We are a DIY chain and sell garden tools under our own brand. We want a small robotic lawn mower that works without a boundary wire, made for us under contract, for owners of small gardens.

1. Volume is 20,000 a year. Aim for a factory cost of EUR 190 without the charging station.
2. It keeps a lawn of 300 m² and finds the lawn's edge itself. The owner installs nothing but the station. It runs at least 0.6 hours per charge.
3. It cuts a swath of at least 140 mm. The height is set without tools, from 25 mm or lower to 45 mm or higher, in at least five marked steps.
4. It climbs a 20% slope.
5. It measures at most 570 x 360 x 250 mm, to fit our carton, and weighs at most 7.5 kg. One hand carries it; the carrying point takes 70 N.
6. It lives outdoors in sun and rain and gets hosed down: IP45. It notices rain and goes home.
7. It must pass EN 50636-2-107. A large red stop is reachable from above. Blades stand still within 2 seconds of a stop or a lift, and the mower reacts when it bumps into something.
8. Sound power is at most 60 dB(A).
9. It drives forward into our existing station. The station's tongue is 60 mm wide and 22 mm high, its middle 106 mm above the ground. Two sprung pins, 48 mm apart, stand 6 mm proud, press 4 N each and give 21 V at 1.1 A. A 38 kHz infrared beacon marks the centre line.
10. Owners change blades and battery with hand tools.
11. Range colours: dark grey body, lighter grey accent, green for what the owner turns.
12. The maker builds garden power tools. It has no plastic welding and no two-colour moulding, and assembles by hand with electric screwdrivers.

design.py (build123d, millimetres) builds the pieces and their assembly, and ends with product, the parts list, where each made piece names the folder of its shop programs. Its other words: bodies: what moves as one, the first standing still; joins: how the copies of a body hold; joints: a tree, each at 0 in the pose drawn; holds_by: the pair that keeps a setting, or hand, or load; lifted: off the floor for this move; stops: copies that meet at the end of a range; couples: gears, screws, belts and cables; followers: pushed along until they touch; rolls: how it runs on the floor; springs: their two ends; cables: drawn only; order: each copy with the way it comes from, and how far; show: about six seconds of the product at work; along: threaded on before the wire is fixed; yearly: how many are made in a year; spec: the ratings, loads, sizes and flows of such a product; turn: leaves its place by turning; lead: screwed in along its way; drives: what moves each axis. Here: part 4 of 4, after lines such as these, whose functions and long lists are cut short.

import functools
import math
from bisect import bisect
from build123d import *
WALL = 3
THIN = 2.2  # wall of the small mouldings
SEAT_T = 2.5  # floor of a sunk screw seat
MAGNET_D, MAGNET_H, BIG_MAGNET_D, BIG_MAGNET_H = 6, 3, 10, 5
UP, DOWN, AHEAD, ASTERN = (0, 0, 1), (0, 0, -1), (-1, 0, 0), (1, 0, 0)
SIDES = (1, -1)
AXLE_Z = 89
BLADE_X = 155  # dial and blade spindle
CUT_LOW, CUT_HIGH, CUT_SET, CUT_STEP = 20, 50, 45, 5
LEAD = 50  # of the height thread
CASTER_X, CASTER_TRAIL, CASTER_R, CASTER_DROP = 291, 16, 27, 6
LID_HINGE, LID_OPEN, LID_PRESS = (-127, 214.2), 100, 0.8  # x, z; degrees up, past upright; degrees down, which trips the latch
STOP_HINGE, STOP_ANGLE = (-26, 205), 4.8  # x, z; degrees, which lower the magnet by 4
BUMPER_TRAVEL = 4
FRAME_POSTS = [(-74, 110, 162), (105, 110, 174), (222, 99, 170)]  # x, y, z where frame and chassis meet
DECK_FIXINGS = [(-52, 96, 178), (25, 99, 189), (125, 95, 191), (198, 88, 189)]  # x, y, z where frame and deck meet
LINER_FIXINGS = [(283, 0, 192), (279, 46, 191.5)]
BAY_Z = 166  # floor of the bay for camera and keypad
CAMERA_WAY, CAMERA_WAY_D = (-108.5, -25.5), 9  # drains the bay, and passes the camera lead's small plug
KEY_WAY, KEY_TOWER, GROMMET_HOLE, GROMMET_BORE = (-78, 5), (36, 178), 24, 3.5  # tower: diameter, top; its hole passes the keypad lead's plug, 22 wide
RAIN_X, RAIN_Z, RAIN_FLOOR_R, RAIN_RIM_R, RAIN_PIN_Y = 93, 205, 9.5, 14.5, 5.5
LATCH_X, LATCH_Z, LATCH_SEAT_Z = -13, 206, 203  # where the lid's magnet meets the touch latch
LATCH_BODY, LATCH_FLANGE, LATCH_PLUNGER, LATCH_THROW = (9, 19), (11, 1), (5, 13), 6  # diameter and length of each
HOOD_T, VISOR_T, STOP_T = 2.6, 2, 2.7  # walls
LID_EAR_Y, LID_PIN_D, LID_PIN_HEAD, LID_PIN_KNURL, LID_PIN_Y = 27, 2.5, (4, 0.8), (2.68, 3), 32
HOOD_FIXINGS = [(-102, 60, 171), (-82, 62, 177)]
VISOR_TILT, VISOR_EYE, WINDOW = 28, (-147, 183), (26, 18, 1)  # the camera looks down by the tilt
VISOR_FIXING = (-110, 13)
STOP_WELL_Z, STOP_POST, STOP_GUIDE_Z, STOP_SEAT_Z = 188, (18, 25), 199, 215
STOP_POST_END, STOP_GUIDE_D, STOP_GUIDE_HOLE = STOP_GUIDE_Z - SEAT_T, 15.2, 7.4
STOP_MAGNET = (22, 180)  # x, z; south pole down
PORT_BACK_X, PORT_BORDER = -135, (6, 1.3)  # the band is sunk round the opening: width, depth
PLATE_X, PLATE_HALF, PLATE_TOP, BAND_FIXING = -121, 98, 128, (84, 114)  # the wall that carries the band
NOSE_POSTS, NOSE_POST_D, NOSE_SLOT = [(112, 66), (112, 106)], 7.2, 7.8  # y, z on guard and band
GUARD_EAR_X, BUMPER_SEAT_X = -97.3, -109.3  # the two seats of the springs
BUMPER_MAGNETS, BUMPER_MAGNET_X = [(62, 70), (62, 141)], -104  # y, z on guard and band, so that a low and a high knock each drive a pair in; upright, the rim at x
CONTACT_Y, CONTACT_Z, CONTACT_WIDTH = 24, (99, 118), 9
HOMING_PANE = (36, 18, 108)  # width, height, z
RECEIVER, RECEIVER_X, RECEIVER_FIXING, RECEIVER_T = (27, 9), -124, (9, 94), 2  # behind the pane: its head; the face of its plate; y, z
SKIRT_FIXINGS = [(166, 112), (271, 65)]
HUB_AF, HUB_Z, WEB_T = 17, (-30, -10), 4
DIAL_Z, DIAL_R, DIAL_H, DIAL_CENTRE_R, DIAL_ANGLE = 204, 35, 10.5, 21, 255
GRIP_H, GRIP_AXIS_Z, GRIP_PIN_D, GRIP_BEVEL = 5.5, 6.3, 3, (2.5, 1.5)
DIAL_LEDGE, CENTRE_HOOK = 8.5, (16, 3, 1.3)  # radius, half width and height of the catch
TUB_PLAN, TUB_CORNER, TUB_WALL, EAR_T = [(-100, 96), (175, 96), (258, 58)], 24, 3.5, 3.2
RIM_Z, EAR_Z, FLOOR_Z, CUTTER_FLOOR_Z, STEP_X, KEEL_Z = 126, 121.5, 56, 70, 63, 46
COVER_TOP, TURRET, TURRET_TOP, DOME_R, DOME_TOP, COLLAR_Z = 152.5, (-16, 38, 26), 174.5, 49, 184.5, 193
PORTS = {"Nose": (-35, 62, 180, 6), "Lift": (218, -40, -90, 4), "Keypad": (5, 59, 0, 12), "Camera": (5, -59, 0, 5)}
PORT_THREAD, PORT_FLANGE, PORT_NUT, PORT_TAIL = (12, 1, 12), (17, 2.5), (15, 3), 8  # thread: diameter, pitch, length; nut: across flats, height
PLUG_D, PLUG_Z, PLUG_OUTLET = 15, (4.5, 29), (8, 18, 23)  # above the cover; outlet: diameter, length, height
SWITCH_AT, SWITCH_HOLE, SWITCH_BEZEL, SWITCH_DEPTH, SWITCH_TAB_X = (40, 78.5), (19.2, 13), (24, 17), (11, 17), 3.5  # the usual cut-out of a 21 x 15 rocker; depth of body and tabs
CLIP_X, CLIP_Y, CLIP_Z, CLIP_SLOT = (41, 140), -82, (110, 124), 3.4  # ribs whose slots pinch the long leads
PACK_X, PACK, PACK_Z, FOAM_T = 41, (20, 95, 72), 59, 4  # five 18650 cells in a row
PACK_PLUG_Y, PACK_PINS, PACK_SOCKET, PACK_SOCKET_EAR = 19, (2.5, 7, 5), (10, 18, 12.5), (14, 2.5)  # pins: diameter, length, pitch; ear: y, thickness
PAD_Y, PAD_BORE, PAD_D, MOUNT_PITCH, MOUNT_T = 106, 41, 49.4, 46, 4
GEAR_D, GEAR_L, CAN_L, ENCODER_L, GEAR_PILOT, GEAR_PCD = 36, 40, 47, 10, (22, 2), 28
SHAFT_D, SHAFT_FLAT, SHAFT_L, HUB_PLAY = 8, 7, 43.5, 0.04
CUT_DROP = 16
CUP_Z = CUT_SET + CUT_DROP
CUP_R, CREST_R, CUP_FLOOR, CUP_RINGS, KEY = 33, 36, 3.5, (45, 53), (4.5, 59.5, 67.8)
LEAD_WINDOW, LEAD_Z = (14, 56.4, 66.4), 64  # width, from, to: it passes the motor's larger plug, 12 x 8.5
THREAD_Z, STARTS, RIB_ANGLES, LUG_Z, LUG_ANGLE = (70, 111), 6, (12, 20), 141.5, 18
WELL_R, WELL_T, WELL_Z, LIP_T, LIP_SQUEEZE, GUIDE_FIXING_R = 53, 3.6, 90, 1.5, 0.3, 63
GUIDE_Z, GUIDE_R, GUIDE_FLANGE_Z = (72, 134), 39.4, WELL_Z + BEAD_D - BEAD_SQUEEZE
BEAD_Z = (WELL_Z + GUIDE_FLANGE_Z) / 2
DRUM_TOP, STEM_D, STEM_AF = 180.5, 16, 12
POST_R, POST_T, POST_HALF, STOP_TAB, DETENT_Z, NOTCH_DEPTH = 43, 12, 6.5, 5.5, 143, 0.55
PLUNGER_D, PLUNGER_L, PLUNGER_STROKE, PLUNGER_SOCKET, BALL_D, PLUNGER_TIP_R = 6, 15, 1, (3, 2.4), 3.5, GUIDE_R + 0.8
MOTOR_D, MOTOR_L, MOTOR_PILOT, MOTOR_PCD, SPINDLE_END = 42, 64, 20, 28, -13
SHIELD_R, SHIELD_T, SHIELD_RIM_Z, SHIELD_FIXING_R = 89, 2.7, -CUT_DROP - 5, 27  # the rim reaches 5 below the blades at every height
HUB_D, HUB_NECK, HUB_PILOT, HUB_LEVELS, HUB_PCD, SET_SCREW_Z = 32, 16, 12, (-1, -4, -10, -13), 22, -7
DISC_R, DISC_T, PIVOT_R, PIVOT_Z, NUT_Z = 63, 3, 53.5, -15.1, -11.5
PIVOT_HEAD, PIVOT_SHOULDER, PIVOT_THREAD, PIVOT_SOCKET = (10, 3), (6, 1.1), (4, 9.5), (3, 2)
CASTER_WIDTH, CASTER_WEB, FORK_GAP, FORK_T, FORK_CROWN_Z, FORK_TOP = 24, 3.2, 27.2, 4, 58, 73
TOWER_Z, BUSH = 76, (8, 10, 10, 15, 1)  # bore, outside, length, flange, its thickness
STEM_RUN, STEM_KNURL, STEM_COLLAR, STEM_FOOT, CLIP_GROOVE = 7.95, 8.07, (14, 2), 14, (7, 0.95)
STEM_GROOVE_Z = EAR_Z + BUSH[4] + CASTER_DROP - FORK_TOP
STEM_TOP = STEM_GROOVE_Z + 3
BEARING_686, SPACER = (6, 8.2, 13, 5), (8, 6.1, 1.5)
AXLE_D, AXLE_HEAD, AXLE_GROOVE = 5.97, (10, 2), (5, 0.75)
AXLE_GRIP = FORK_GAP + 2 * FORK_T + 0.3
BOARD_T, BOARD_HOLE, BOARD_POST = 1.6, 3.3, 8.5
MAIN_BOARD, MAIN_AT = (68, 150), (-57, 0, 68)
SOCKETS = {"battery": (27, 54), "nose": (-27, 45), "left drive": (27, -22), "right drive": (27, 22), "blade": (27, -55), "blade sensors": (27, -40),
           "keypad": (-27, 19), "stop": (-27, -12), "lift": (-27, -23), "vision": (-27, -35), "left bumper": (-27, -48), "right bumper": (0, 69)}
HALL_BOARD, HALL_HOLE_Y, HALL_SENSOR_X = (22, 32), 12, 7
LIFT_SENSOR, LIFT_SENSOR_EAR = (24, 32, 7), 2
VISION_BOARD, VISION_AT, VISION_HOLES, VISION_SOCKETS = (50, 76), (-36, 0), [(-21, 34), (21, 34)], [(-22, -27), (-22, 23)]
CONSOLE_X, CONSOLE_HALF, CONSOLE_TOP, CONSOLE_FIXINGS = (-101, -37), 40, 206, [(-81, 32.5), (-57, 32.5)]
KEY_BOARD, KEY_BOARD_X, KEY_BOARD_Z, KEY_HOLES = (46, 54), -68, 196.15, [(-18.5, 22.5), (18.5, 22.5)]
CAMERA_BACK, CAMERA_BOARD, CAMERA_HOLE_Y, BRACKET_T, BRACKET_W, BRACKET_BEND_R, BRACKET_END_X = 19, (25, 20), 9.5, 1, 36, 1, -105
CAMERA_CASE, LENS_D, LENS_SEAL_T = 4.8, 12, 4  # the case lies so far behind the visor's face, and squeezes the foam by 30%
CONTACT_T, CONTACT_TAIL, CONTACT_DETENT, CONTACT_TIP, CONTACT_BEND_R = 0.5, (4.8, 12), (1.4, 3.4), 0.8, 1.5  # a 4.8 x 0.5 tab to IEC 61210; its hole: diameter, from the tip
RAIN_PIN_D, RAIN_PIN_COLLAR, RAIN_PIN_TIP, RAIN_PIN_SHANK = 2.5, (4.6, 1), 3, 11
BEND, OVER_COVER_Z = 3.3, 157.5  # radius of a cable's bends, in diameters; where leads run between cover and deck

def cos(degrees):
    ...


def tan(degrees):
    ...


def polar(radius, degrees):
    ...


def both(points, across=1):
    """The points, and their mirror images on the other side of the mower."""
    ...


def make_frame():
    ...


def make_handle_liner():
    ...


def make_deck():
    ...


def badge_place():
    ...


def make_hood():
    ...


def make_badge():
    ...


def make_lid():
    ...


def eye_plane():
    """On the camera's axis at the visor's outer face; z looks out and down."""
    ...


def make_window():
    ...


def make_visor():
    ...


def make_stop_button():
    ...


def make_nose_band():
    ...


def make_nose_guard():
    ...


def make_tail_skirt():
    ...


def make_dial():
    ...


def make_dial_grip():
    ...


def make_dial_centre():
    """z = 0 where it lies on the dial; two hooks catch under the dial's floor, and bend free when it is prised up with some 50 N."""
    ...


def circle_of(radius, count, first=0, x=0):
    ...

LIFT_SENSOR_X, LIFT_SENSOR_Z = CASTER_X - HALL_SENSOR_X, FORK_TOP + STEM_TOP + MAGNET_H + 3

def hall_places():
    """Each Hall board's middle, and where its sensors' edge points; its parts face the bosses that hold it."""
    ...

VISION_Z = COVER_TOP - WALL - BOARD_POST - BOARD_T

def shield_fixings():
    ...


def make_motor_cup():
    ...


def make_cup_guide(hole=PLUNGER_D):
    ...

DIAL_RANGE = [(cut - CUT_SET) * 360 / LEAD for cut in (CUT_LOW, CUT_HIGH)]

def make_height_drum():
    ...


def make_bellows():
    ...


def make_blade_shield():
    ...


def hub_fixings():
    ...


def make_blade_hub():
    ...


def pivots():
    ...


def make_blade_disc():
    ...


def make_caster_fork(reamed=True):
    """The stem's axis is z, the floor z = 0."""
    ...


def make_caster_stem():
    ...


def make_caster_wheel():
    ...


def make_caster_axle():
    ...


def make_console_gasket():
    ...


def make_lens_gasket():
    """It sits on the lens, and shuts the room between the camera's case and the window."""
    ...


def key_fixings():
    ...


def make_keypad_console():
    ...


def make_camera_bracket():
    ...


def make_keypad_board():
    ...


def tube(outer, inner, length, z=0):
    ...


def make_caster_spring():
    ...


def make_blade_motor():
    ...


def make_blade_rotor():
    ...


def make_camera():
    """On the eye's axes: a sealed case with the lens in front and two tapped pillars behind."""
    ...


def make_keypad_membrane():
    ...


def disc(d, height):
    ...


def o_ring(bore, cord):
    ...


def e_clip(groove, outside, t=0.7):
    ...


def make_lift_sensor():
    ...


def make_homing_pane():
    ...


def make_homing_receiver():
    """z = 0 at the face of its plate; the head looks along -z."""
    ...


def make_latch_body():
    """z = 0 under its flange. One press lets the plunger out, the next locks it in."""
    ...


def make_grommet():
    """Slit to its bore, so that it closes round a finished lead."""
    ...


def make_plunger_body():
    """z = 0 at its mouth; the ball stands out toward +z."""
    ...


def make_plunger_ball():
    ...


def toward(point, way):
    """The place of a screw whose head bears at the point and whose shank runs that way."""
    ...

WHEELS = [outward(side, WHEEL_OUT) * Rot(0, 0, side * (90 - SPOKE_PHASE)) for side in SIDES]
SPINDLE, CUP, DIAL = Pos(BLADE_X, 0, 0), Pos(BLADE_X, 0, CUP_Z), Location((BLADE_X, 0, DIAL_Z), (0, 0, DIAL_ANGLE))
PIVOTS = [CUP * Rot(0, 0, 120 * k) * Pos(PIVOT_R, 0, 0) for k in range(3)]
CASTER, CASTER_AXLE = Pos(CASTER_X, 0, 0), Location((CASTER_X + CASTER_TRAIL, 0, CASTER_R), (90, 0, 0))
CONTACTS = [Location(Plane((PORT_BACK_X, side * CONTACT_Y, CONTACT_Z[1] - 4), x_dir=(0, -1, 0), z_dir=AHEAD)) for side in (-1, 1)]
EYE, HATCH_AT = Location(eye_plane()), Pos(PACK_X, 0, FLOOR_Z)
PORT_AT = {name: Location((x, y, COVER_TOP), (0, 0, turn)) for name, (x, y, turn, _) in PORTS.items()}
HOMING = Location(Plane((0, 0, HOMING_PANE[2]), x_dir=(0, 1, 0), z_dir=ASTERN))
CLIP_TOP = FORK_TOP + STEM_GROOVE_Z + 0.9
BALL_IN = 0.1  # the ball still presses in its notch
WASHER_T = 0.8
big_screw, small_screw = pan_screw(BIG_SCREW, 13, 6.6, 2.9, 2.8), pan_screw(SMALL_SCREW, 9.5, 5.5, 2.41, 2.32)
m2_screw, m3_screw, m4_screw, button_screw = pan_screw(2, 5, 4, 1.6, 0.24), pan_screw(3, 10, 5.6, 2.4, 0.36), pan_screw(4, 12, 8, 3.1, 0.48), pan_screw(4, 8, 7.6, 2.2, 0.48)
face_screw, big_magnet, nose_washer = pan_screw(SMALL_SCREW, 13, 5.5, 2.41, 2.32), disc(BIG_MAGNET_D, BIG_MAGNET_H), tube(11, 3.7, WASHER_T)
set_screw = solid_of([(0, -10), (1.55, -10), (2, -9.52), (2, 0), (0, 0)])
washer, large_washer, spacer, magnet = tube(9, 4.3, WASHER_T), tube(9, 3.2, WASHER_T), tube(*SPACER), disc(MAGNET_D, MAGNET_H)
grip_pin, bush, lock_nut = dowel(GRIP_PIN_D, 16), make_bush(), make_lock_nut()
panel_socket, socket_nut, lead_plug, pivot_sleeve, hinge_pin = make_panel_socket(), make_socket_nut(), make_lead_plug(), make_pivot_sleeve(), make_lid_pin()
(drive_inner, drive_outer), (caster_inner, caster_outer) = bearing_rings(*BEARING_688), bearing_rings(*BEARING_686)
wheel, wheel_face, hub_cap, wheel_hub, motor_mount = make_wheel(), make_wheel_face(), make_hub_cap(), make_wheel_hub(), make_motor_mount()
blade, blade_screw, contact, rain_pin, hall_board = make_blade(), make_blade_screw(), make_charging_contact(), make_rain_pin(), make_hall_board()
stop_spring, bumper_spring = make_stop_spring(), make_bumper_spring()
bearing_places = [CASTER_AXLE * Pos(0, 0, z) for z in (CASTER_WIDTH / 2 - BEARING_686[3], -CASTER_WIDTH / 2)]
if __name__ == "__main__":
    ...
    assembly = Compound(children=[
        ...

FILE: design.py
        *[place * Pos(0, 0, HUB_Z[1] + 3) * washer for place in WHEELS],  # Wheel washer
        *[place * Pos(0, 0, HUB_Z[1] + 3 + WASHER_T) * m4_screw for place in WHEELS],  # Wheel screw
        *[place * Pos(0, 0, -1) * hub_cap for place in WHEELS],  # Hub cap
        SPINDLE * make_bellows(),  # Bellows-1
        SPINDLE * make_cup_guide(),  # Cup guide-1
        *[SPINDLE * Pos(x, y, GUIDE_FLANGE_Z + WALL) * big_screw for x, y in circle_of(GUIDE_FIXING_R, 4, 45)],  # Guide screw
        SPINDLE * toward((PLUNGER_TIP_R, 0, DETENT_Z), ASTERN) * make_plunger_body(),  # Ball plunger body-1
        SPINDLE * toward((PLUNGER_TIP_R + BALL_IN, 0, DETENT_Z), ASTERN) * make_plunger_ball(),  # Ball plunger ball-1
        SPINDLE * make_height_drum(),  # Height drum-1
        SPINDLE * Pos(0, 0, COLLAR_Z - 1.6) * o_ring(STEM_D, 2),  # Stem O-ring-1
        CUP * make_motor_cup(),  # Motor cup-1
        CUP * Pos(0, 0, CUP_FLOOR - 0.75) * o_ring(35, 2),  # Motor O-ring-1
        CUP * make_blade_motor(),  # Blade motor stator-1
        CUP * make_blade_rotor(),  # Blade motor rotor-1
        *[CUP * toward((x, y, 0), UP) * m3_screw for x, y in circle_of(MOTOR_PCD / 2, 4)],  # Blade motor screw
        CUP * make_blade_shield(),  # Blade shield-1
        *[CUP * toward((x, y, LIP_SQUEEZE - LIP_T - SHIELD_T), UP) * small_screw for x, y in shield_fixings()],  # Shield screw
        CUP * make_blade_hub(),  # Blade hub-1
        CUP * toward((SHAFT_FLAT - SHAFT_D / 2 + 10, 0, SET_SCREW_Z), AHEAD) * set_screw,  # Hub set screw-1
        CUP * Pos(0, 0, SPINDLE_END - 1) * tube(12, 4.3, 1),  # Spindle washer-1
        CUP * toward((0, 0, SPINDLE_END - 1), UP) * button_screw,  # Spindle screw-1
        CUP * make_blade_disc(),  # Blade disc-1
        *[CUP * toward((x, y, HUB_LEVELS[3]), UP) * button_screw for x, y in hub_fixings()],  # Disc screw
        *[place * Pos(0, 0, -CUT_DROP) * blade for place in PIVOTS],  # Blade
        *[place * toward((0, 0, PIVOT_Z), UP) * blade_screw for place in PIVOTS],  # Blade screw
        *[place * Pos(0, 0, PIVOT_Z) * pivot_sleeve for place in PIVOTS],  # Pivot sleeve
        *[place * Pos(0, 0, NUT_Z) * lock_nut for place in PIVOTS],  # Blade nut
        DIAL * make_dial(),  # Dial-1
        DIAL * make_dial_grip(),  # Dial grip-1
        *[DIAL * toward((0, side * (DIAL_CENTRE_R - 2), GRIP_AXIS_Z), (0, -side, 0)) * grip_pin for side in SIDES],  # Grip pin
        DIAL * Pos(0, 0, 2.5) * big_screw,  # Dial screw-1
        DIAL * Pos(0, 0, DIAL_LEDGE) * make_dial_centre(),  # Dial centre-1
        *[CASTER * toward((0, 0, z), way) * bush for z, way in ((TOWER_Z, UP), (EAR_Z, DOWN))],  # Caster bush
        CASTER * make_caster_fork(),  # Caster fork-1
        CASTER * Pos(0, 0, FORK_TOP) * make_caster_stem(),  # Caster stem-1
        CASTER * Pos(0, 0, FORK_TOP + STEM_GROOVE_Z) * e_clip(CLIP_GROOVE[0], 14, 0.9),  # Stem clip-1
        CASTER * Pos(0, 0, FORK_TOP + STEM_TOP) * magnet,  # Lift magnet-1
        CASTER * Pos(0, 0, CLIP_TOP) * make_caster_spring(),  # Caster spring-1
        Pos(LIFT_SENSOR_X, 0, LIFT_SENSOR_Z) * make_lift_sensor(),  # Lift sensor-1
        *[Pos(LIFT_SENSOR_X, side * HALL_HOLE_Y, LIFT_SENSOR_Z + LIFT_SENSOR_EAR) * small_screw for side in SIDES],  # Lift sensor screw
        CASTER_AXLE * make_caster_wheel(),  # Caster wheel-1
        *[place * caster_outer for place in bearing_places],  # Caster bearing outer
        *[place * caster_inner for place in bearing_places],  # Caster bearing inner
        *[CASTER_AXLE * Pos(0, 0, z) * spacer for z in (CASTER_WIDTH / 2, -CASTER_WIDTH / 2 - SPACER[2])],  # Caster spacer
        CASTER_AXLE * Pos(0, 0, FORK_GAP / 2 + FORK_T) * make_caster_axle(),  # Caster axle-1
        CASTER_AXLE * Pos(0, 0, FORK_GAP / 2 + FORK_T - AXLE_GRIP - 0.7) * e_clip(AXLE_GROOVE[0], 11),  # Axle clip-1
        Location() * make_nose_guard(),  # Nose guard-1
        *[toward((PLATE_X + WALL, y, z), AHEAD) * small_screw for y, z in both([BAND_FIXING], 0)],  # Guard screw
        *[place * contact for place in CONTACTS],  # Charging contact
        *[place * Pos(0, 0, CONTACT_T) * small_screw for place in CONTACTS],  # Contact screw
        HOMING * Pos(0, 0, PORT_BACK_X) * make_homing_pane(),  # Homing pane-1
        HOMING * Pos(0, 0, RECEIVER_X) * make_homing_receiver(),  # Homing receiver-1
        *[toward((RECEIVER_X + RECEIVER_T, y, z), AHEAD) * small_screw for y, z in both([RECEIVER_FIXING], 0)],  # Receiver screw
        Location() * make_nose_band(),  # Bumper-1
        *[toward((GUARD_EAR_X, y, z), ASTERN) * bumper_spring for y, z in both(NOSE_POSTS, 0)],  # Bumper spring
        *[toward((GUARD_EAR_X + EAR_T, y, z), AHEAD) * nose_washer for y, z in both(NOSE_POSTS, 0)],  # Bumper washer
        *[toward((GUARD_EAR_X + EAR_T + WASHER_T, y, z), AHEAD) * big_screw for y, z in both(NOSE_POSTS, 0)],  # Bumper screw
        *[Pos(BUMPER_MAGNET_X - BIG_MAGNET_D / 2, y, z - BIG_MAGNET_H / 2) * big_magnet for y, z in both(BUMPER_MAGNETS, 0)],  # Bumper magnet
        Location() * make_tail_skirt(),  # Tail skirt-1
        *[Pos(x, y, RIM_Z + SEAT_T) * big_screw for x, y in both(SKIRT_FIXINGS)],  # Skirt screw
        Location() * make_frame(),  # Frame-1
        *[toward((x, y, z - WALL), UP) * big_screw for x, y, z in both(FRAME_POSTS)],  # Frame screw
        Location() * make_handle_liner(),  # Handle liner-1
        *[toward((x, y, z - THIN), UP) * small_screw for x, y, z in both(LINER_FIXINGS)],  # Liner screw
        Location() * make_deck(),  # Deck-1
        *[toward((x, y, z - SEAT_T), UP) * small_screw for x, y, z in both(DECK_FIXINGS)],  # Deck screw
        *[Pos(RAIN_X, side * RAIN_PIN_Y, RAIN_Z) * rain_pin for side in SIDES],  # Rain pin
        Location() * make_hood(),  # Hood-1
        *[toward((x, y, z - SEAT_T), UP) * small_screw for x, y, z in both(HOOD_FIXINGS)],  # Hood screw
        Location(badge_place()) * make_badge(),  # Badge-1
        Location() * make_visor(),  # Visor-1
        EYE * Pos(0, 0, 0.1 - WINDOW[2]) * make_window(),  # Camera window-1
        Location() * make_camera_bracket(),  # Camera bracket-1
        *[Pos(x, y, BAY_Z + VISOR_T + BRACKET_T) * small_screw for x, y in both([VISOR_FIXING])],  # Visor screw
        EYE * make_camera(),  # Camera-1
        *[EYE * toward((side * CAMERA_HOLE_Y, 0, -CAMERA_BACK - BRACKET_T), UP) * m2_screw for side in SIDES],  # Camera screw
        EYE * Pos(0, 0, -VISOR_T - LENS_SEAL_T) * make_lens_gasket(),  # Lens gasket-1
        Location() * make_console_gasket(),  # Console gasket-1
        toward((*KEY_WAY, KEY_TOWER[1] - WALL), UP) * make_grommet(),  # Grommet-1
        Location() * make_keypad_console(),  # Keypad console-1
        *[toward((x, y, BAY_Z - WALL), UP) * small_screw for x, y in both(CONSOLE_FIXINGS)],  # Console screw
        Pos(KEY_BOARD_X, 0, KEY_BOARD_Z - BOARD_T) * make_keypad_board(),  # Keypad board-1
        *[toward((x, y, KEY_BOARD_Z - BOARD_T), UP) * small_screw for x, y in key_fixings()],  # Keypad board screw
        Pos(KEY_BOARD_X, 0, CONSOLE_TOP) * make_keypad_membrane(),  # Keypad membrane-1
        Location() * make_lid(),  # Lid-1
        toward((LID_HINGE[0], LID_PIN_Y, LID_HINGE[1]), (0, -1, 0)) * hinge_pin,  # Lid pin-1
        Pos(LATCH_X, 0, LATCH_Z + 0.1) * magnet,  # Lid magnet-1
        Pos(LATCH_X, 0, LATCH_SEAT_Z) * make_latch_body(),  # Touch latch body-1
        Pos(LATCH_X, 0, LATCH_Z + 0.1 - LATCH_PLUNGER[1]) * disc(*LATCH_PLUNGER),  # Touch latch plunger-1
        Location() * make_stop_button(),  # Stop button-1
        toward((STOP_HINGE[0], LID_PIN_Y, STOP_HINGE[1]), (0, -1, 0)) * hinge_pin,  # Stop pin-1
        *[Pos(x, y, STOP_GUIDE_Z) * stop_spring for x, y in both([STOP_POST])],  # Stop spring
        *[Pos(x, y, STOP_POST_END - WASHER_T) * large_washer for x, y in both([STOP_POST])],  # Stop washer
        *[toward((x, y, STOP_POST_END - WASHER_T), UP) * small_screw for x, y in both([STOP_POST])],  # Stop screw
        Pos(STOP_MAGNET[0], 0, STOP_MAGNET[1]) * big_magnet,  # Stop magnet-1
    ])


# ================================================================ the product
def made(folder, material, finish):
    return {"folder": folder, "material": material, "finish": finish}


def unit(name, material, finish, grams, **more):
    return {"bought": name, "material": material, "finish": finish, "grams": grams, **more}


def stainless(name):
    return {"bought": name, "material": "stainless steel 304", "finish": "stainless steel"}


def large_washer_of(size, grams):
    return unit(f"large or penny washer ISO7093 {size}, stainless A2", "stainless steel 304", "stainless steel", grams)


def locked(name, d, pitch, length, grams):
    """A stainless screw that comes with a patch of thread lock."""
    return unit(f"{name} M{d} x {length}, stainless A2, with thread lock patch DIN 267-28", "stainless steel 304", "stainless steel", grams,
                threads=[{"male": True, "d": d, "pitch": pitch, "from": [0, 0, 0], "to": [0, 0, -length]}])


def tapped(d, pitch, points, z0, z1):
    return [{"male": False, "d": d, "pitch": pitch, "from": [x, y, z0], "to": [x, y, z1]} for x, y in points]


def copies(name, last, first=1):
    return [f"{name}-{k}" for k in range(first, last + 1)]


def put(what, way, travel):
    """One step of assembly: what goes in, from which side and from how far."""
    return {"put": [what] if isinstance(what, str) else what, "from": list(way), "travel": travel}


def group(name, first, *steps):
    return {"group": name, "steps": [{"put": [first] if isinstance(first, str) else first}, *steps]}


def lead(d, finish, *corners):
    """A cable along straight runs with a bend at each corner. Corners lie on the chassis, unless they begin with another body's name."""
    stops = [p if isinstance(p[0], str) else ("chassis", *p) for p in corners]
    spots = [Vector(p[1:]) for p in stops]
    runs = [(b - a).normalized() for a, b in zip(spots, spots[1:])]
    points = [(stops[0][0], spots[0], runs[0])]
    for stop, spot, a, b in zip(stops[1:], spots[1:], runs, runs[1:]):
        half, radius = a.get_angle(b) / 2, BEND * d
        middle = [(stop[0], spot + (b - a).normalized() * radius * (1 / cos(half) - 1), (a + b).normalized())] if half > 20 else []
        points += [(stop[0], spot - a * radius * tan(half), a), *middle, (stop[0], spot + b * radius * tan(half), b)]
    points.append((stops[-1][0], spots[-1], runs[-1]))
    return {"d": d, "finish": finish, "through": [[body, [round(v, 2) for v in at], [round(v, 3) for v in way]] for body, at, way in points]}

def into(socket, z, beside=0):
    """The end of a lead: from height z straight down into its socket on the main board."""
    x, y = MAIN_AT[0] + SOCKETS[socket][0], SOCKETS[socket][1] + beside
    return (x, y, z), (x, y, MAIN_AT[2] + BOARD_T)


def under_port(name, z):
    """From the tail of a socket in the cover straight down to height z."""
    x, y, _, _ = PORTS[name]
    return (x, y, COVER_TOP - WALL - PORT_TAIL), (x, y, z)


def into_plug(name, reach, beside=0, above=0):
    """The end of a lead: straight into the outlet of its plug, from so far away."""
    _, length, z = PLUG_OUTLET
    return [tuple((PORT_AT[name] * Pos(length + x, beside, z + above)).position) for x in (reach, 0)]


def to_nose_plug(y, beside):
    """Up the front of the tub, and over the cover."""
    (x, at, z), end = into_plug("Nose", 11, beside)
    return (-106, y, OVER_COVER_Z), (-88 + beside, at, OVER_COVER_Z), (x - 8, at, OVER_COVER_Z), (x, at, z), end


def from_contact(side):
    return [("bumper", x, side * CONTACT_Y, CONTACT_Z[0]) for x in (PORT_BACK_X + CONTACT_TAIL[1], -110)]


def onto_switch(side, z):
    """The end of a wire: from height z straight down onto a tab of the main switch."""
    return [(SWITCH_AT[0] + side * SWITCH_TAB_X, SWITCH_AT[1], height) for height in (z, FLOOR_Z + SWITCH_DEPTH[1])]


def looped(start, socket, *corners):
    """A lead that hangs from the cover, lies in a level loop through the corners, and drops into its socket on the main board."""
    z = start[-1][2]
    return *start, *[(x, y, z) for x, y in corners], *into(socket, z)


def under_vision(socket, z):
    """From a socket of the vision module straight down to height z."""
    x, y = VISION_AT[0] + VISION_SOCKETS[socket][0], VISION_SOCKETS[socket][1]
    return (x, y, VISION_Z - 5), (x, y, z)


def from_hall(board, z):
    """The start of a lead: out of the side-entry socket of a Hall board, then up or down to height z."""
    place = hall_places()[board]
    start, beyond = [(place * Pos(-x, 0, BOARD_T + 2.5)).position for x in (HALL_BOARD[0] / 2 - 3, HALL_BOARD[0] / 2 + 12.5)]
    return tuple(start), tuple(beyond), (beyond.X, beyond.Y, z)


DARK, BLACK, GREY, GREEN, RED = "#3b3b3d plastic", "#1f1f20 plastic", "#737a7f plastic", "#62b82c plastic", "#e3241b plastic"
BIG, SMALL, MAGNET, BIG_MAGNET = stainless("TAPPING 3.5x13"), stainless("TAPPING 2.9x9.5"), {"bought": "MAGNET 6x3"}, {"bought": "MAGNET 10x5"}
BUTTON_SCREW = locked("button head screw ISO 7380", 4, 0.7, 8, 1.2)
GEARMOTOR = "planetary gear motor 36 mm, 18 V 12 W, 139:1, 40 rpm, 2 N m, Hall encoder, suppression capacitors"
BLADE_MOTOR = "brushless motor 42 x 64, 18 V 50 W, 3000 rpm, 0.15 N m, Hall encoder, two sealed ball bearings, shaft with a flat and a tapped end"
PLUNGER = "ball plunger M6 x 15, socket, steel, 7 to 14 N, with thread lock patch"
TOUCH_LATCH = "push-push touch latch 9 x 20, knurled body, sprung steel plunger, 6 mm throw, 3 N"
LEFT, RIGHT = (0, -1, 0), (0, 1, 0)
LOOK, BROW = tuple(eye_plane().z_dir), tuple(badge_place().z_dir)
GRIP_AXIS = (*polar(1, DIAL_ANGLE + 90), 0)
NAMES = ("left", "right")


def drive_steps(k, out):
    """Bearing and seal are pressed into the bare mount, which lies on the anvil; then the gearmotor's shaft slides through both."""
    return [
        group(f"{NAMES[k - 1]} drive", f"Motor mount-{k}", put([f"Wheel bearing outer-{k}", f"Wheel bearing inner-{k}"], out, 14), put(f"Shaft seal-{k}", out, 8),
              put(f"Mount O-ring-{k}", -Vector(out), 8), put([f"Drive gearbox-{k}", f"Drive motor-{k}", f"Drive shaft-{k}"], -Vector(out), 50),
              put(copies("Gearbox screw", 4 * k, 4 * k - 3), out, 30)),
        put(f"@{NAMES[k - 1]} drive", out, 115), put(copies("Mount screw", 4 * k, 4 * k - 3), out, 20)]


def wheel_steps(k, out):
    return [
        group(f"{NAMES[k - 1]} wheel", f"Wheel-{k}", put(f"Wheel face-{k}", out, 26), put(copies("Wheel face screw", 3 * k, 3 * k - 2), -Vector(out), 25), put(f"Wheel hub-{k}", -Vector(out), 32)),
        put(f"@{NAMES[k - 1]} wheel", out, 45), put(f"Wheel washer-{k}", out, 10), put(f"Wheel screw-{k}", out, 20), put(f"Hub cap-{k}", out, 8)]


product = {
    "name": "Robotic lawn mower",
    "yearly": 20000,
    "pieces": {
        "Tub": made("tub", "PP-GF30", BLACK),
        "Rim gasket": made("rim_gasket", "foam", "grey foam"),
        "Inner cover": made("inner_cover", "PC-ABS", BLACK),
        "Battery hatch": made("battery_hatch", "PA6-GF30", BLACK),
        "Hatch gasket": made("hatch_gasket", "foam", "grey foam"),
        "Battery pad": made("battery_pad", "foam", "black foam"),
        "Main board": made("main_board", "FR4", "green"),
        "Hall board": made("hall_board", "FR4", "green"),
        "Keypad board": made("keypad_board", "FR4", "green"),
        "Motor mount": made("motor_mount", "PA6-GF30", BLACK),
        "Wheel": made("wheel", "PP-GF30", DARK),
        "Wheel face": made("wheel_face", "ASA", DARK),
        "Wheel hub": made("wheel_hub", "zinc", "zinc"),
        "Hub cap": made("hub_cap", "PP", DARK),
        "Bellows": made("bellows", "rubber EPDM", "black rubber"),
        "Cup guide": made("cup_guide", "PA6-GF30", BLACK),
        "Height drum": made("height_drum", "acetal (POM)", "white plastic"),
        "Motor cup": made("motor_cup", "PA6-GF30", BLACK),
        "Blade shield": made("blade_shield", "PP-GF30", BLACK),
        "Blade hub": made("blade_hub", "aluminium 6061-T6", "aluminium"),
        "Blade disc": made("blade_disc", "PA6-GF30", BLACK),
        "Blade": made("blade", "stainless steel 420", "stainless steel"),
        "Blade screw": {**made("blade_screw", "stainless steel 304", "stainless steel"), "threads": [{"male": True, "d": 4, "pitch": 0.7, "from": [0, 0, -0.7], "to": [0, 0, -PIVOT_THREAD[1]]}]},
        "Dial": made("dial", "ASA", GREEN),
        "Dial grip": made("dial_grip", "ASA", GREEN),
        "Dial centre": made("dial_centre", "ASA", DARK),
        "Caster fork": made("caster_fork", "PA6-GF30", BLACK),
        "Caster stem": made("caster_stem", "stainless steel 304", "stainless steel"),
        "Caster wheel": made("caster_wheel", "PP-GF30", BLACK),
        "Caster axle": made("caster_axle", "stainless steel 304", "stainless steel"),
        "Nose guard": made("nose_guard", "ASA", DARK),
        "Charging contact": made("charging_contact", "phosphor bronze", "nickel"),
        "Bumper": made("nose_band", "ASA", DARK),
        "Bumper spring": made("bumper_spring", "stainless steel 304", "stainless steel"),
        "Tail skirt": made("tail_skirt", "ASA", DARK),
        "Frame": made("frame", "ASA", GREY),
        "Handle liner": made("handle_liner", "ASA", BLACK),
        "Deck": made("deck", "ASA", DARK),
        "Rain pin": made("rain_pin", "stainless steel 304", "stainless steel"),
        "Hood": made("hood", "ASA", DARK),
        "Badge": made("badge", "ASA", DARK),
        "Visor": made("visor", "ASA", BLACK),
        "Camera bracket": made("camera_bracket", "galvanised steel DX51D", "zinc steel"),
        "Keypad console": made("keypad_console", "ASA", DARK),
        "Lid": made("lid", "PC", "#48484b plastic"),
        "Lid pin": made("lid_pin", "stainless steel 304", "stainless steel"),
        "Stop button": made("stop_button", "ASA", RED),
        "Stop spring": made("stop_spring", "stainless steel 304", "stainless steel"),
        "Stop pin": made("lid_pin", "stainless steel 304", "stainless steel"),
        "Caster spring": made("caster_spring", "stainless steel 304", "stainless steel"),
        "Console gasket": made("console_gasket", "foam", "grey foam"),
        "Lens gasket": made("lens_gasket", "foam", "black foam"),
        "Drive gearbox": unit(GEARMOTOR, "steel and zinc", "steel", 195, threads=tapped(3, 0.5, circle_of(GEAR_PCD / 2, 4), 0, -8)),
        "Drive motor": unit(GEARMOTOR, "zinc steel", "grey zinc steel", 215),
        "Drive shaft": unit(GEARMOTOR, "steel C45", "steel", 21, threads=tapped(4, 0.7, [(0, 0)], SHAFT_L, SHAFT_L - 11)),
        "Blade motor stator": unit(BLADE_MOTOR, "steel, copper and aluminium", "black paint", 370, threads=tapped(3, 0.5, circle_of(MOTOR_PCD / 2, 4), CUP_FLOOR, CUP_FLOOR + 8)),
        "Blade motor rotor": unit(BLADE_MOTOR, "steel and magnets", "steel", 115, threads=tapped(4, 0.7, [(0, 0)], SPINDLE_END, SPINDLE_END + 10)),
        "Battery": unit("lithium-ion battery pack 18 V 1.1 Ah, five 18650 cells, with protection board, fuse and thermistor", "steel and PVC", "blue plastic", 290),
        "Battery socket": unit("three-pole blind-mate battery socket 15 A, flanged, side outlet", "PA66 and brass", BLACK, 4),
        "Vision module": unit("vision processor board 5 V 2 W with Wi-Fi radio and heat sink", "FR4 and aluminium", "black anodised aluminium", 48),
        "Camera": unit("wide-angle camera module 3.3 V 0.4 W, M12 lens, sealed to IP67", "PBT and glass", BLACK, 9, threads=tapped(2, 0.4, both([(CAMERA_HOLE_Y, 0)], 0), -CAMERA_BACK, 6 - CAMERA_BACK)),
        "Camera window": unit("glass window 26 x 18 x 1", "glass", "clear", 1.2),
        "Keypad membrane": unit("self-adhesive embossed keypad film 55 x 71", "PET", "clear", 1.7),  # the lamps shine through it
        "Vent membrane": unit("self-adhesive vent patch 13, membrane on a polyester carrier", "PET", "white plastic", 0.1),
        "Grommet": unit("split sealing rubber grommet for a 24 mm hole, 24 x 3.5, 3 mm panel", "rubber EPDM", "black rubber", 4, flexible=True),
        **{f"{name} socket": unit(f"sealed nylon panel socket M12, IP67, keyed, {poles} poles, rear mount with sealing ring", "PA66 and brass", BLACK, 4,
                                  threads=[{"male": True, "d": PORT_THREAD[0], "pitch": PORT_THREAD[1], "from": [0, 0, -WALL], "to": [0, 0, PORT_THREAD[2] - WALL]}]) for name, (*_, poles) in PORTS.items()},
        **{f"{name} plug": unit(f"sealed angled cable plug M12, IP67, keyed, {poles} poles, moulded on its lead", "PA66 and brass", BLACK, 6,
                                threads=tapped(*PORT_THREAD[:2], [(0, 0)], PLUG_Z[0], PORT_THREAD[2] - WALL)) for name, (*_, poles) in PORTS.items()},
        "Socket nut": unit("nylon lock nut M12 x 1 for a panel socket", "PA66", BLACK, 0.3, threads=tapped(*PORT_THREAD[:2], [(0, 0)], 0, PORT_NUT[1])),
        "Main switch": unit("sealed snap-in rocker switch with boot, IP65, 1-pole, 24 V 10 A", "PA66 and brass", BLACK, 6),
        "Lift sensor": unit("potted flange-mount Hall sensor, two linear channels of 170 mT, 3.3 V, IP67", "PBT and epoxy", BLACK, 7),
        "Homing receiver": unit("potted infrared receiver 38 kHz, a left and a right eye, 3.3 V, IP67", "PC and epoxy", BLACK, 5),
        "Homing pane": unit("infrared filter window 35.4 x 17.4 x 1, self-adhesive rim", "acrylic", "#101014 plastic", 0.7),
        "Touch latch body": unit(TOUCH_LATCH, "acetal (POM)", BLACK, 1.5), "Touch latch plunger": unit(TOUCH_LATCH, "stainless steel 430", "stainless steel", 2),
        "Pivot sleeve": unit("flanged knurled compression limiter for M4, 6 x 3.6, flange 10, stainless", "stainless steel 304", "stainless steel", 0.75),
        "Shaft seal": unit("rotary shaft seal 8 x 18 x 5, type A, nbr", "rubber NBR", "black rubber", 1.9),
        "Caster bush": unit("flanged plain bush 8 x 10 x 10, flange 15, plastic", "filled pa6 with solid lubricant", "dark grey plastic", 0.55),
        "Caster spacer": unit("spacer ring 6 x 8 x 1.5, stainless steel", "stainless steel 304", "stainless steel", 0.25),
        "Ball plunger body": unit(PLUNGER, "mild steel", "blackened steel", 2.53, threads=[{"male": True, "d": PLUNGER_D, "pitch": 1, "from": [0, 0, -PLUNGER_L], "to": [0, 0, 0]}]),
        "Ball plunger ball": unit(PLUNGER, "hardened steel", "hardened steel", 0.175),
        **{f"Wheel bearing {ring}": {"bought": "BEARING 688"} for ring in ("outer", "inner")},
        **{f"Caster bearing {ring}": unit("ball bearing 686-2RS, 6 x 13 x 5, stainless", "stainless steel 420", "stainless steel", grams) for ring, grams in (("outer", 1.9), ("inner", 0.8))},
        "Mount O-ring": {"bought": "ORING 43x2"}, "Motor O-ring": {"bought": "ORING 35x2"}, "Stem O-ring": {"bought": "ORING 16x2"},
        "Stem clip": stainless("DIN6799 7"), "Axle clip": stainless("DIN6799 5"),
        "Grip pin": unit("grooved pin ISO 8745 3 x 16, stainless A1", "stainless steel 304", "stainless steel", 0.9),  # the crests of its grooves are left off
        "Gearbox screw": locked("pan head sealing screw with an O-ring under its head", 3, 0.5, 10, 0.85),  # the ring is left off
        "Blade motor screw": locked("pan head screw ISO 7045", 3, 0.5, 10, 0.85), "Camera screw": locked("pan head screw ISO 7045", 2, 0.4, 5, 0.25),
        "Wheel screw": locked("pan head screw ISO 7045", 4, 0.7, 12, 2), "Wheel washer": stainless("ISO7089 M4"), "Disc screw": BUTTON_SCREW, "Spindle screw": BUTTON_SCREW,
        "Spindle washer": large_washer_of("M4, 12 x 1", 0.8), "Bumper washer": large_washer_of("M3.5, 11 x 0.8", 0.53), "Stop washer": large_washer_of("M3, 9 x 0.8", 0.35),
        "Hub set screw": locked("set screw ISO 4026", 4, 0.7, 10, 0.7), "Blade nut": stainless("ISO10511 M4"),
        "Lift magnet": MAGNET, "Lid magnet": MAGNET, "Bumper magnet": BIG_MAGNET, "Stop magnet": BIG_MAGNET, "Wheel face screw": stainless("TAPPING 2.9x13"),
        **{f"{name} screw": BIG for name in ("Cover", "Hatch", "Mount", "Guide", "Dial", "Bumper", "Skirt", "Frame")},
        **{f"{name} screw": SMALL for name in ("Main board", "Hall board", "Vision module", "Socket", "Shield", "Guard", "Contact", "Liner", "Deck", "Hood", "Visor",
                                               "Console", "Keypad board", "Stop", "Lift sensor", "Receiver")},
    },
    "bodies": {
        "chassis": ["Tub-1"],
        **{f"{name} wheel": [f"{part}-{k}" for part in ("Drive shaft", "Wheel bearing inner", "Wheel", "Wheel face", "Wheel hub", "Wheel washer", "Wheel screw", "Hub cap")]
           + copies("Wheel face screw", 3 * k, 3 * k - 2) for k, name in enumerate(NAMES, 1)},
        "dial": ["Height drum-1", "Dial-1", "Dial screw-1", "Dial centre-1", *copies("Grip pin", 2)],
        "grip": ["Dial grip-1"],
        "detent ball": ["Ball plunger ball-1"],
        "cutter": ["Motor cup-1", "Motor O-ring-1", "Blade motor stator-1", "Blade shield-1", *copies("Blade motor screw", 4), *copies("Shield screw", 6)],
        "disc": ["Blade motor rotor-1", "Blade hub-1", "Hub set screw-1", "Spindle washer-1", "Spindle screw-1", "Blade disc-1", *copies("Disc screw", 3), *copies("Blade screw", 3), *copies("Blade nut", 3),
                 *copies("Pivot sleeve", 3)],
        **{f"blade {k}": [f"Blade-{k}"] for k in (1, 2, 3)},
        "caster": ["Caster fork-1", "Caster stem-1", "Stem clip-1", "Lift magnet-1", "Caster axle-1", "Axle clip-1", *copies("Caster bearing inner", 2), *copies("Caster spacer", 2)],
        "caster wheel": ["Caster wheel-1", *copies("Caster bearing outer", 2)],
        "bumper": ["Nose guard-1", "Bumper-1", "Homing pane-1", "Homing receiver-1", *copies("Bumper washer", 4), *copies("Bumper screw", 4), *copies("Bumper magnet", 4),
                   *[copy for name in ("Guard screw", "Charging contact", "Contact screw", "Receiver screw") for copy in copies(name, 2)]],
        "lid": ["Lid-1", "Lid magnet-1"],
        "latch plunger": ["Touch latch plunger-1"],
        "stop button": ["Stop button-1", "Stop magnet-1", *copies("Stop washer", 2), *copies("Stop screw", 2)],
    },
    "joins": [
        *[[f"{a}-{k}", f"{b}-{k}", how] for k in (1, 2) for a, b, how in (
            ("Wheel bearing outer", "Motor mount", "press"), ("Shaft seal", "Motor mount", "press"), ("Hub cap", "Wheel face", "snap"))],
        *[[f"Wheel bearing inner-{k}", f"Drive shaft-{k}", "glue"] for k in (1, 2)],  # anaerobic retaining compound of medium strength, so that the ring does not creep
        *[[f"{a}-{k}", f"{b}-1", how] for k in (1, 2) for a, b, how in (
            ("Caster bush", "Tub", "press"), ("Caster bearing outer", "Caster wheel", "press"), ("Rain pin", "Deck", "press"),
            ("Grip pin", "Dial", "press"))],
        *[[f"Bumper magnet-{k}", holder, "glue"] for k, holder in enumerate(("Nose guard-1", "Bumper-1", "Bumper-1", "Nose guard-1"), 1)],
        *[[sleeve, "Blade disc-1", "press"] for sleeve in copies("Pivot sleeve", 3)],
        ["Grommet-1", "Deck-1", "snap"], ["Main switch-1", "Tub-1", "snap"], ["Stop pin-1", "Deck-1", "press"], ["Touch latch body-1", "Deck-1", "press"],
        ["Caster stem-1", "Caster fork-1", "press"], ["Lid pin-1", "Keypad console-1", "press"], ["Dial centre-1", "Dial-1", "snap"],
        ["Lift magnet-1", "Caster stem-1", "glue"], ["Stop magnet-1", "Stop button-1", "glue"], ["Lid magnet-1", "Lid-1", "glue"], ["Homing pane-1", "Nose guard-1", "glue"],
        ["Badge-1", "Hood-1", "glue"], ["Camera window-1", "Visor-1", "glue"], ["Keypad membrane-1", "Keypad console-1", "glue"], ["Vent membrane-1", "Inner cover-1", "glue"],
        ["Battery pad-1", "Battery hatch-1", "glue"], ["Rim gasket-1", "Inner cover-1", "glue"], ["Lens gasket-1", "Camera-1", "glue"],  # these are cut from self-adhesive foam
    ],
    "joints": [
        *[{"name": f"{name} drive", "type": "hinge", "on": "chassis", "moves": f"{name} wheel", "at": [0, -side * PAD_Y, AXLE_Z], "axis": list(LEFT)} for name, side in zip(NAMES, SIDES)],
        {"name": "dial", "type": "hinge", "on": "chassis", "moves": "dial", "at": [BLADE_X, 0, GUIDE_Z[1]], "axis": list(UP), "range": DIAL_RANGE, "holds_by": ["Ball plunger ball-1", "Height drum-1"]},
        {"name": "grip", "type": "hinge", "on": "dial", "moves": "grip", "at": [BLADE_X, 0, DIAL_Z + GRIP_AXIS_Z], "axis": list(GRIP_AXIS), "range": [0, 90], "holds_by": "hand"},
        {"name": "detent", "type": "slide", "on": "chassis", "moves": "detent ball", "at": [BLADE_X + PLUNGER_TIP_R, 0, DETENT_Z], "axis": list(ASTERN), "range": [-BALL_IN, PLUNGER_STROKE - BALL_IN]},
        {"name": "cutting height", "type": "slide", "on": "chassis", "moves": "cutter", "at": [BLADE_X, 0, CUP_Z], "axis": list(UP), "range": [CUT_LOW - CUT_SET, CUT_HIGH - CUT_SET]},
        {"name": "blade spindle", "type": "hinge", "on": "cutter", "moves": "disc", "at": [BLADE_X, 0, CUP_Z], "axis": list(UP)},
        *[{"name": f"blade pivot {k}", "type": "hinge", "on": "disc", "moves": f"blade {k}", "at": [BLADE_X + x, y, CUT_SET], "axis": list(UP)} for k, (x, y) in enumerate(pivots(), 1)],
        {"name": "caster", "type": "turn-slide", "on": "chassis", "moves": "caster", "at": [CASTER_X, 0, TOWER_Z], "axis": list(UP), "range": {"slide": [-CASTER_DROP, 0], "turn": [-180, 180]},
         "lifted": True},  # it swivels without end
        {"name": "caster wheel", "type": "hinge", "on": "caster", "moves": "caster wheel", "at": [CASTER_X + CASTER_TRAIL, 0, CASTER_R], "axis": list(LEFT)},
        {"name": "bumper", "type": "slide", "on": "chassis", "moves": "bumper", "at": [GUARD_EAR_X, 0, sum(z for _, z in NOSE_POSTS) / 2], "axis": list(ASTERN),
         "range": [0, BUMPER_TRAVEL]},  # struck off centre it also tilts on its four posts
        {"name": "lid", "type": "hinge", "on": "chassis", "moves": "lid", "at": [LID_HINGE[0], 0, LID_HINGE[1]], "axis": list(LEFT), "range": [-LID_PRESS, LID_OPEN],
         "holds_by": "hand"},  # its magnet holds it on the latch's plunger, which lifts its rear edge after a press on the ring; the latch's inside is left off
        {"name": "latch", "type": "slide", "on": "chassis", "moves": "latch plunger", "at": [LATCH_X, 0, LATCH_SEAT_Z], "axis": list(UP), "range": [-1.8, LATCH_THROW]},
        {"name": "stop button", "type": "hinge", "on": "chassis", "moves": "stop button", "at": [STOP_HINGE[0], 0, STOP_HINGE[1]], "axis": list(RIGHT), "range": [0, STOP_ANGLE]},
    ],
    "stops": [
        *[{"joint": "dial", "at": end, "between": ["Height drum-1", "Cup guide-1"]} for end in DIAL_RANGE],
        {"joint": "bumper", "at": 0, "between": ["Bumper washer-1", "Tub-1"]}, {"joint": "bumper", "at": BUMPER_TRAVEL, "between": ["Nose guard-1", "Tub-1"]},
        {"joint": "stop button", "at": 0, "between": ["Stop washer-1", "Deck-1"]}, {"joint": "stop button", "at": STOP_ANGLE, "between": ["Stop button-1", "Deck-1"]},
        {"joint": "lid", "at": -LID_PRESS, "between": ["Lid-1", "Deck-1"]}, {"joint": "lid", "at": LID_OPEN, "between": ["Lid-1", "Keypad console-1"]},
    ],
    "couples": [{"follows": "cutting height", "drive": "dial", "ratio": LEAD / 360, "between": ["Motor cup-1", "Height drum-1"], "left": True, "starts": STARTS}],
    "followers": [{"joint": "detent", "between": ["Ball plunger ball-1", "Height drum-1"], "toward": -1},
                  {"joint": "latch", "between": ["Touch latch plunger-1", "Lid magnet-1"], "toward": 1}],
    "springs": [
        *[{"copy": f"Stop spring-{k}", "from": ["chassis", [x, y, STOP_GUIDE_Z]], "to": ["stop button", [x, y, STOP_SEAT_Z]]} for k, (x, y) in enumerate(both([STOP_POST]), 1)],
        *[{"copy": f"Bumper spring-{k}", "from": ["chassis", [GUARD_EAR_X, y, z]], "to": ["bumper", [BUMPER_SEAT_X, y, z]]} for k, (y, z) in enumerate(both(NOSE_POSTS, 0), 1)],
        {"copy": "Caster spring-1", "from": ["caster", [CASTER_X, 0, CLIP_TOP]], "to": ["chassis", [CASTER_X, 0, LIFT_SENSOR_Z]]},
        {"copy": "Bellows-1", "from": ["chassis", [BLADE_X, 0, BEAD_Z + LIP_T / 2]], "to": ["cutter", [BLADE_X, 0, CUP_Z - LIP_T + LIP_SQUEEZE]]},  # a boot that only seals
    ],
    "rolls": {"along": list(AHEAD), "wheels": [["left drive", "Wheel-1"], ["right drive", "Wheel-2"], ["caster wheel", "Caster wheel-1"]]},
    "drives": [
        *[{"joint": f"{name} drive", "by": [f"Drive gearbox-{k}", f"Drive shaft-{k}"], "rated": 2, "peak": 4.5, "speed": 200} for k, name in enumerate(NAMES, 1)],
        {"joint": "blade spindle", "by": ["Blade motor stator-1", "Blade motor rotor-1"], "rated": 0.15, "peak": 0.3, "speed": 18000},
    ],
    # Supply rails
    #   VBAT 18 V (15 to 21), 7 A fuse: battery, by the socket in its bay and the main switch in the belly, to the main board; minus and thermistor go there directly
    #   VCHG 21 V 1.1 A, 2 A fuse: the station's charger, by the two contacts and the nose plug, through a switch and a diode to VBAT; a resistor past that switch wakes a flat pack
    #   VLOG 0.25 A: from VCHG by a diode, so that the station always starts the controller, or from VBAT by a switch that the power key closes and the controller holds; it lets go when stranded
    #   VMOT 7 A: from VBAT by a switch that needs both the controller and the stop latch; feeds the three motor drivers
    #   +12V 20 mA, from VLOG: the blade's gate drivers, which therefore still brake when VMOT is cut
    #   +5V 1 A: step-down converter from VLOG; feeds the vision module (0.5 A with the camera) by the vision lead
    #   +3V3 0.15 A: regulator; feeds controller, tilt sensor, encoders and Hall sensors, and by a resettable fuse keypad, lift sensor and homing receiver
    # Loads and inputs
    #   left and right drive motor with encoder: one H-bridge each (1.8 A peak) over a shunt, six-core drive leads; a stalled wheel shows a push on brow or tail, an unloaded one a lifted nose
    #   blade motor with Hall encoder: three half-bridges (3.5 A, 6.5 A for moments), a three-core and a five-core lead with a loop for the cutter's travel; it is braked by shorting its windings
    #   stop button: Hall board with two channels, four-core lead; the first drops the stop latch, which only the start key sets again
    #   bumper: two Hall boards with four-core leads for the band, two sensors on the main board for the guard; the tilt sensor also feels a knock
    #   lift sensor: four-core lead, lift plug; homing receiver: four-core lead, nose plug; camera: round lead, camera plug, on to the vision module
    #   keypad (ten cores) and rain pins (two wires): keypad plug, on to the main board by twelve cores
    # No plug passes a hole narrower than itself. The small plugs at the boards and the push-on terminals at pins, contacts and switch are left off
    # The boards all lie in sealed rooms and are coated against damp after their test; the coat is left off
    "cables": [
        # inside the tub
        lead(3.5, "black rubber", (PACK_X - PACK_SOCKET[0] / 2, PACK_PLUG_Y, 138.5), (18, PACK_PLUG_Y, 138.5), *into("battery", 128, -2)),
        lead(2.4, "red rubber", (PACK_X + PACK_SOCKET[0] / 2, PACK_PLUG_Y, 138.5), (60, PACK_PLUG_Y, 138.5), (60, 62, 138.5), *onto_switch(1, 138.5)),
        lead(2.4, "red rubber", *onto_switch(-1, 124)[::-1], (-8, SWITCH_AT[1], 124), *into("battery", 124, 4)),
        *[lead(3.6, "black rubber", (0, side * 14, AXLE_Z + GEAR_D / 2 - 1), (0, side * 14, 120), *into(f"{name} drive", 120)) for name, side in zip(NAMES, (-1, 1))],
        *[lead(d, "black rubber", ("cutter", BLADE_X - MOTOR_D / 2, y, CUP_Z + LEAD_Z), ("cutter", 98 - 1.3 * y, y, CUP_Z + LEAD_Z), (104 - 1.3 * y, -62, z + 2), (72, CLIP_Y, z), (-8, CLIP_Y, z),
               *into(socket, z)) for socket, d, y, z in (("blade", 3.6, -1.25, 112), ("blade sensors", 2.4, 1.85, 115.2))],
        lead(3.5, "grey rubber", *looped(from_hall(0, 95), "left bumper", (-41, 0), (-68, 0), (-68, -32))),
        lead(3.5, "grey rubber", *looped(from_hall(1, 95), "right bumper", (-43, 8), (-70, 8), (-70, 55))),
        lead(3.5, "black rubber", *looped(under_port("Nose", 101), "nose", (-42, -15), (-68, -15), (-68, 29))),
        lead(3.5, "grey rubber", *looped(under_vision(1, 107), "vision", (-64, 50), (-38, 50), (-38, SOCKETS["vision"][1]))),
        lead(3.8, "grey rubber", *looped(under_port("Keypad", 113), "keypad", (-20, 36), (-45, 36), (-45, -20), (-72, -20), (-72, 5))),
        lead(3.5, "grey rubber", *looped(from_hall(2, 117.5), "stop", (-42, 0), (-42, -54), (-70, -54), (-70, -26))),
        lead(3.5, "grey rubber", *looped(under_port("Lift", 118.4), "lift", (218, -12), (242, -12), (242, -48), (200, -68), (165, CLIP_Y), (-60, CLIP_Y), (-84, -60))),
        lead(3.5, "black rubber", *under_port("Camera", 122), *under_vision(0, 122)[::-1]),
        # outside it
        lead(2.6, "black rubber", ("bumper", RECEIVER_X + RECEIVER_T, 0, HOMING_PANE[2]), ("bumper", -110, 0, HOMING_PANE[2]), (-106, 15, 122), *to_nose_plug(15, 1.7)),
        lead(1.6, "black rubber", *from_contact(-1), (-106, 20, CONTACT_Z[0]), *to_nose_plug(20, -0.6)),
        lead(1.6, "red rubber", *from_contact(1), (-106, CONTACT_Y, 118), *to_nose_plug(CONTACT_Y, -2.5)),
        lead(3.5, "grey rubber", *[(x, 0, LIFT_SENSOR_Z + 4) for x in (LIFT_SENSOR_X - LIFT_SENSOR[0] / 2, 259)], (259, -58, LIFT_SENSOR_Z + 4), (235, -74, 150), *into_plug("Lift", 18)),
        lead(3.5, "black rubber", *[tuple((EYE * Pos(0, 0, -CAMERA_BACK - back)).position) for back in (1.5, 14)], (*CAMERA_WAY, 186), (*CAMERA_WAY, OVER_COVER_Z),
             (-45, CAMERA_WAY[1], OVER_COVER_Z), (-25, -35, OVER_COVER_Z), (60, -35, OVER_COVER_Z), *into_plug("Camera", 37)),
        lead(3.8, "grey rubber", (*KEY_WAY, KEY_BOARD_Z - BOARD_T), (*KEY_WAY, OVER_COVER_Z), (-30, 35, OVER_COVER_Z), (60, 35, OVER_COVER_Z), *into_plug("Keypad", 37, 0, -1)),
        *[lead(1.6, "white rubber", *[(RAIN_X, side * RAIN_PIN_Y, z) for z in (RAIN_Z - RAIN_PIN_SHANK, 160 + side)], *[(RAIN_X, 76 - side * 1.2, z) for z in (160 + side, 177.5)],
               *into_plug("Keypad", 47, -side, 2)) for side in SIDES],
    ],
    # The cover, and later the top, are held 120 above their seats while their leads are plugged in; the loops fold away as they come down
    "order": [
        {"put": ["Tub-1"]}, put("Caster bush-1", DOWN, 12), put("Caster bush-2", UP, 12), put("Main switch-1", DOWN, 20),
        put("Bellows-1", UP, 70), put("Cup guide-1", UP, 60), put(copies("Guide screw", 4), UP, 45),
        group("cutter", "Motor cup-1", put("Motor O-ring-1", UP, 112), put(["Blade motor stator-1", "Blade motor rotor-1"], UP, 128), put(copies("Blade motor screw", 4), DOWN, 15),
              put("Blade hub-1", DOWN, 15), put("Hub set screw-1", ASTERN, 15), put("Spindle washer-1", DOWN, 5), put("Spindle screw-1", DOWN, 12),
              {**put("Height drum-1", UP, 45), "lead": -LEAD, "at": [BLADE_X, 0, 0]}),
        put("@cutter", UP, 105), put(["Ball plunger body-1", "Ball plunger ball-1"], ASTERN, 16),
        put("Blade shield-1", DOWN, 20), put(copies("Shield screw", 6), DOWN, 20),
        group("disc", "Blade disc-1", put(copies("Pivot sleeve", 3), DOWN, 5), put(copies("Blade nut", 3), UP, 8), put(copies("Blade", 3), DOWN, 5), put(copies("Blade screw", 3), DOWN, 14)),
        put("@disc", DOWN, 15), put(copies("Disc screw", 3), DOWN, 12),
        put("Main board-1", UP, 65), put(copies("Main board screw", 6), UP, 70), put("Battery socket-1", UP, 16), put(copies("Socket screw", 2), UP, 14),
        group("nose", "Nose guard-1", put(copies("Charging contact", 2), AHEAD, 35), put(copies("Contact screw", 2), AHEAD, 32),
              put("Homing pane-1", AHEAD, 25), put("Homing receiver-1", ASTERN, 25), put(copies("Receiver screw", 2), ASTERN, 20), put(["Bumper magnet-1", "Bumper magnet-4"], ASTERN, 12),
              group("bumper", "Bumper-1", put(copies("Bumper magnet", 3, 2), ASTERN, 12)), put("@bumper", AHEAD, 90), put(copies("Guard screw", 2), ASTERN, 25), put(copies("Bumper spring", 4), ASTERN, 20)),
        put("@nose", AHEAD, 45), put(copies("Bumper washer", 4), ASTERN, 5), put(copies("Bumper screw", 4), ASTERN, 15),
        *drive_steps(1, LEFT), *drive_steps(2, RIGHT),
        group("caster wheel", "Caster wheel-1", *[put([f"Caster bearing outer-{k}", f"Caster bearing inner-{k}"], way, 7) for k, way in ((1, LEFT), (2, RIGHT))]),
        group("caster", "Caster fork-1", put("Caster stem-1", UP, 16), put("@caster wheel", DOWN, 35), put(copies("Caster spacer", 2), DOWN, 35), put("Caster axle-1", LEFT, 42),
              put("Axle clip-1", AHEAD, 12), put("Lift magnet-1", UP, 5)),
        put("@caster", DOWN, 65), put("Stem clip-1", AHEAD, 12), put("Caster spring-1", UP, 12), put("Lift sensor-1", UP, 22), put(copies("Lift sensor screw", 2), UP, 14),
        group("cover", "Inner cover-1", put("Rim gasket-1", DOWN, 8), put([f"{name} socket-1" for name in PORTS], DOWN, 40), put(copies("Socket nut", 4), UP, 12),
              put("Vent membrane-1", UP, 5), put(copies("Hall board", 3), DOWN, 45), put(copies("Hall board screw", 6), DOWN, 50),
              put("Vision module-1", DOWN, 25), put(copies("Vision module screw", 4), DOWN, 28)),
        put("@cover", UP, 85), put(copies("Cover screw", 12), UP, 25), put("Stem O-ring-1", UP, 16), put(["Nose plug-1", "Lift plug-1"], UP, 12),
        put("Tail skirt-1", UP, 160), put(copies("Skirt screw", 4), UP, 70),
        group("top", "Deck-1", put(copies("Rain pin", 2), UP, 15), put(["Touch latch body-1", "Touch latch plunger-1"], UP, 25), put(copies("Stop spring", 2), UP, 25),
              group("button", "Stop button-1", put("Stop magnet-1", DOWN, 7)), put("@button", UP, 35), put("Stop pin-1", RIGHT, 70), put(copies("Stop washer", 2), DOWN, 14), put(copies("Stop screw", 2), DOWN, 24),
              group("visor", "Visor-1", put("Camera window-1", LOOK, 4)), put("@visor", UP, 20),
              group("camera", "Camera bracket-1", put("Camera-1", LOOK, 6), put(copies("Camera screw", 2), -Vector(LOOK), 7), put("Lens gasket-1", LOOK, 8)),
              put("@camera", UP, 45), put(copies("Visor screw", 2), UP, 12),
              group("console", "Keypad console-1", put("Keypad board-1", DOWN, 34), put(copies("Keypad board screw", 4), DOWN, 42), put("Keypad membrane-1", UP, 3),
                    group("lid", "Lid-1", put("Lid magnet-1", DOWN, 5)), put("@lid", UP, 15), put("Lid pin-1", RIGHT, 80)),
              put("Console gasket-1", UP, 45), put("@console", UP, 50), put(copies("Console screw", 4), DOWN, 12), put("Grommet-1", DOWN, 20),
              group("hood", "Hood-1", put("Badge-1", BROW, 4)), put("@hood", UP, 55), put(copies("Hood screw", 4), DOWN, 12),
              group("frame", "Frame-1", put("Handle liner-1", DOWN, 20), put(copies("Liner screw", 3), DOWN, 16)), put("@frame", UP, 85), put(copies("Deck screw", 8), DOWN, 12)),
        put(["Keypad plug-1", "Camera plug-1"], UP, 12), put("@top", UP, 70), put(copies("Frame screw", 6), DOWN, 70),
        group("dial", "Dial-1", put("Dial grip-1", UP, 10), put("Grip pin-1", GRIP_AXIS, 18), put("Grip pin-2", -Vector(GRIP_AXIS), 18)),
        put("@dial", UP, 16), put("Dial screw-1", UP, 22), put("Dial centre-1", UP, 12),
        *wheel_steps(1, LEFT), *wheel_steps(2, RIGHT),
        put("Battery-1", DOWN, 80), group("hatch", "Battery hatch-1", put("Hatch gasket-1", UP, 8), put("Battery pad-1", UP, 4)), put("@hatch", DOWN, 15), put(copies("Hatch screw", 4), DOWN, 16),
    ],
    "show": [
        {"move": {"grip": 90, "lid": LID_OPEN}, "seconds": 0.7},
        {"move": {"dial": DIAL_RANGE[0] + 72}, "seconds": 1},
        {"move": {"grip": 0, "lid": 0}, "seconds": 0.6},
        {"move": {"roll": 400, "blade spindle": 2880}, "seconds": 2, "steady": True},
        {"move": {"bumper": BUMPER_TRAVEL, "blade spindle": 3240}, "seconds": 0.3},
        {"move": {"roll": 200, "bumper": 0, "caster.turn": 180, "blade spindle": 4680}, "seconds": 1.2},
        {"move": {"stop button": STOP_ANGLE, "blade spindle": 4860}, "seconds": 0.4},
    ],
    "spec": {"size": [516, 323, 227], "grams": 6700, "volts": 18, "watts": 30, "run_hours": 0.6, "ip": 45, "use": "outdoor",
             "loads": [{"on": "Frame-1", "newtons": 70, "way": list(UP), "at": [290, 0, 203]}]},
}
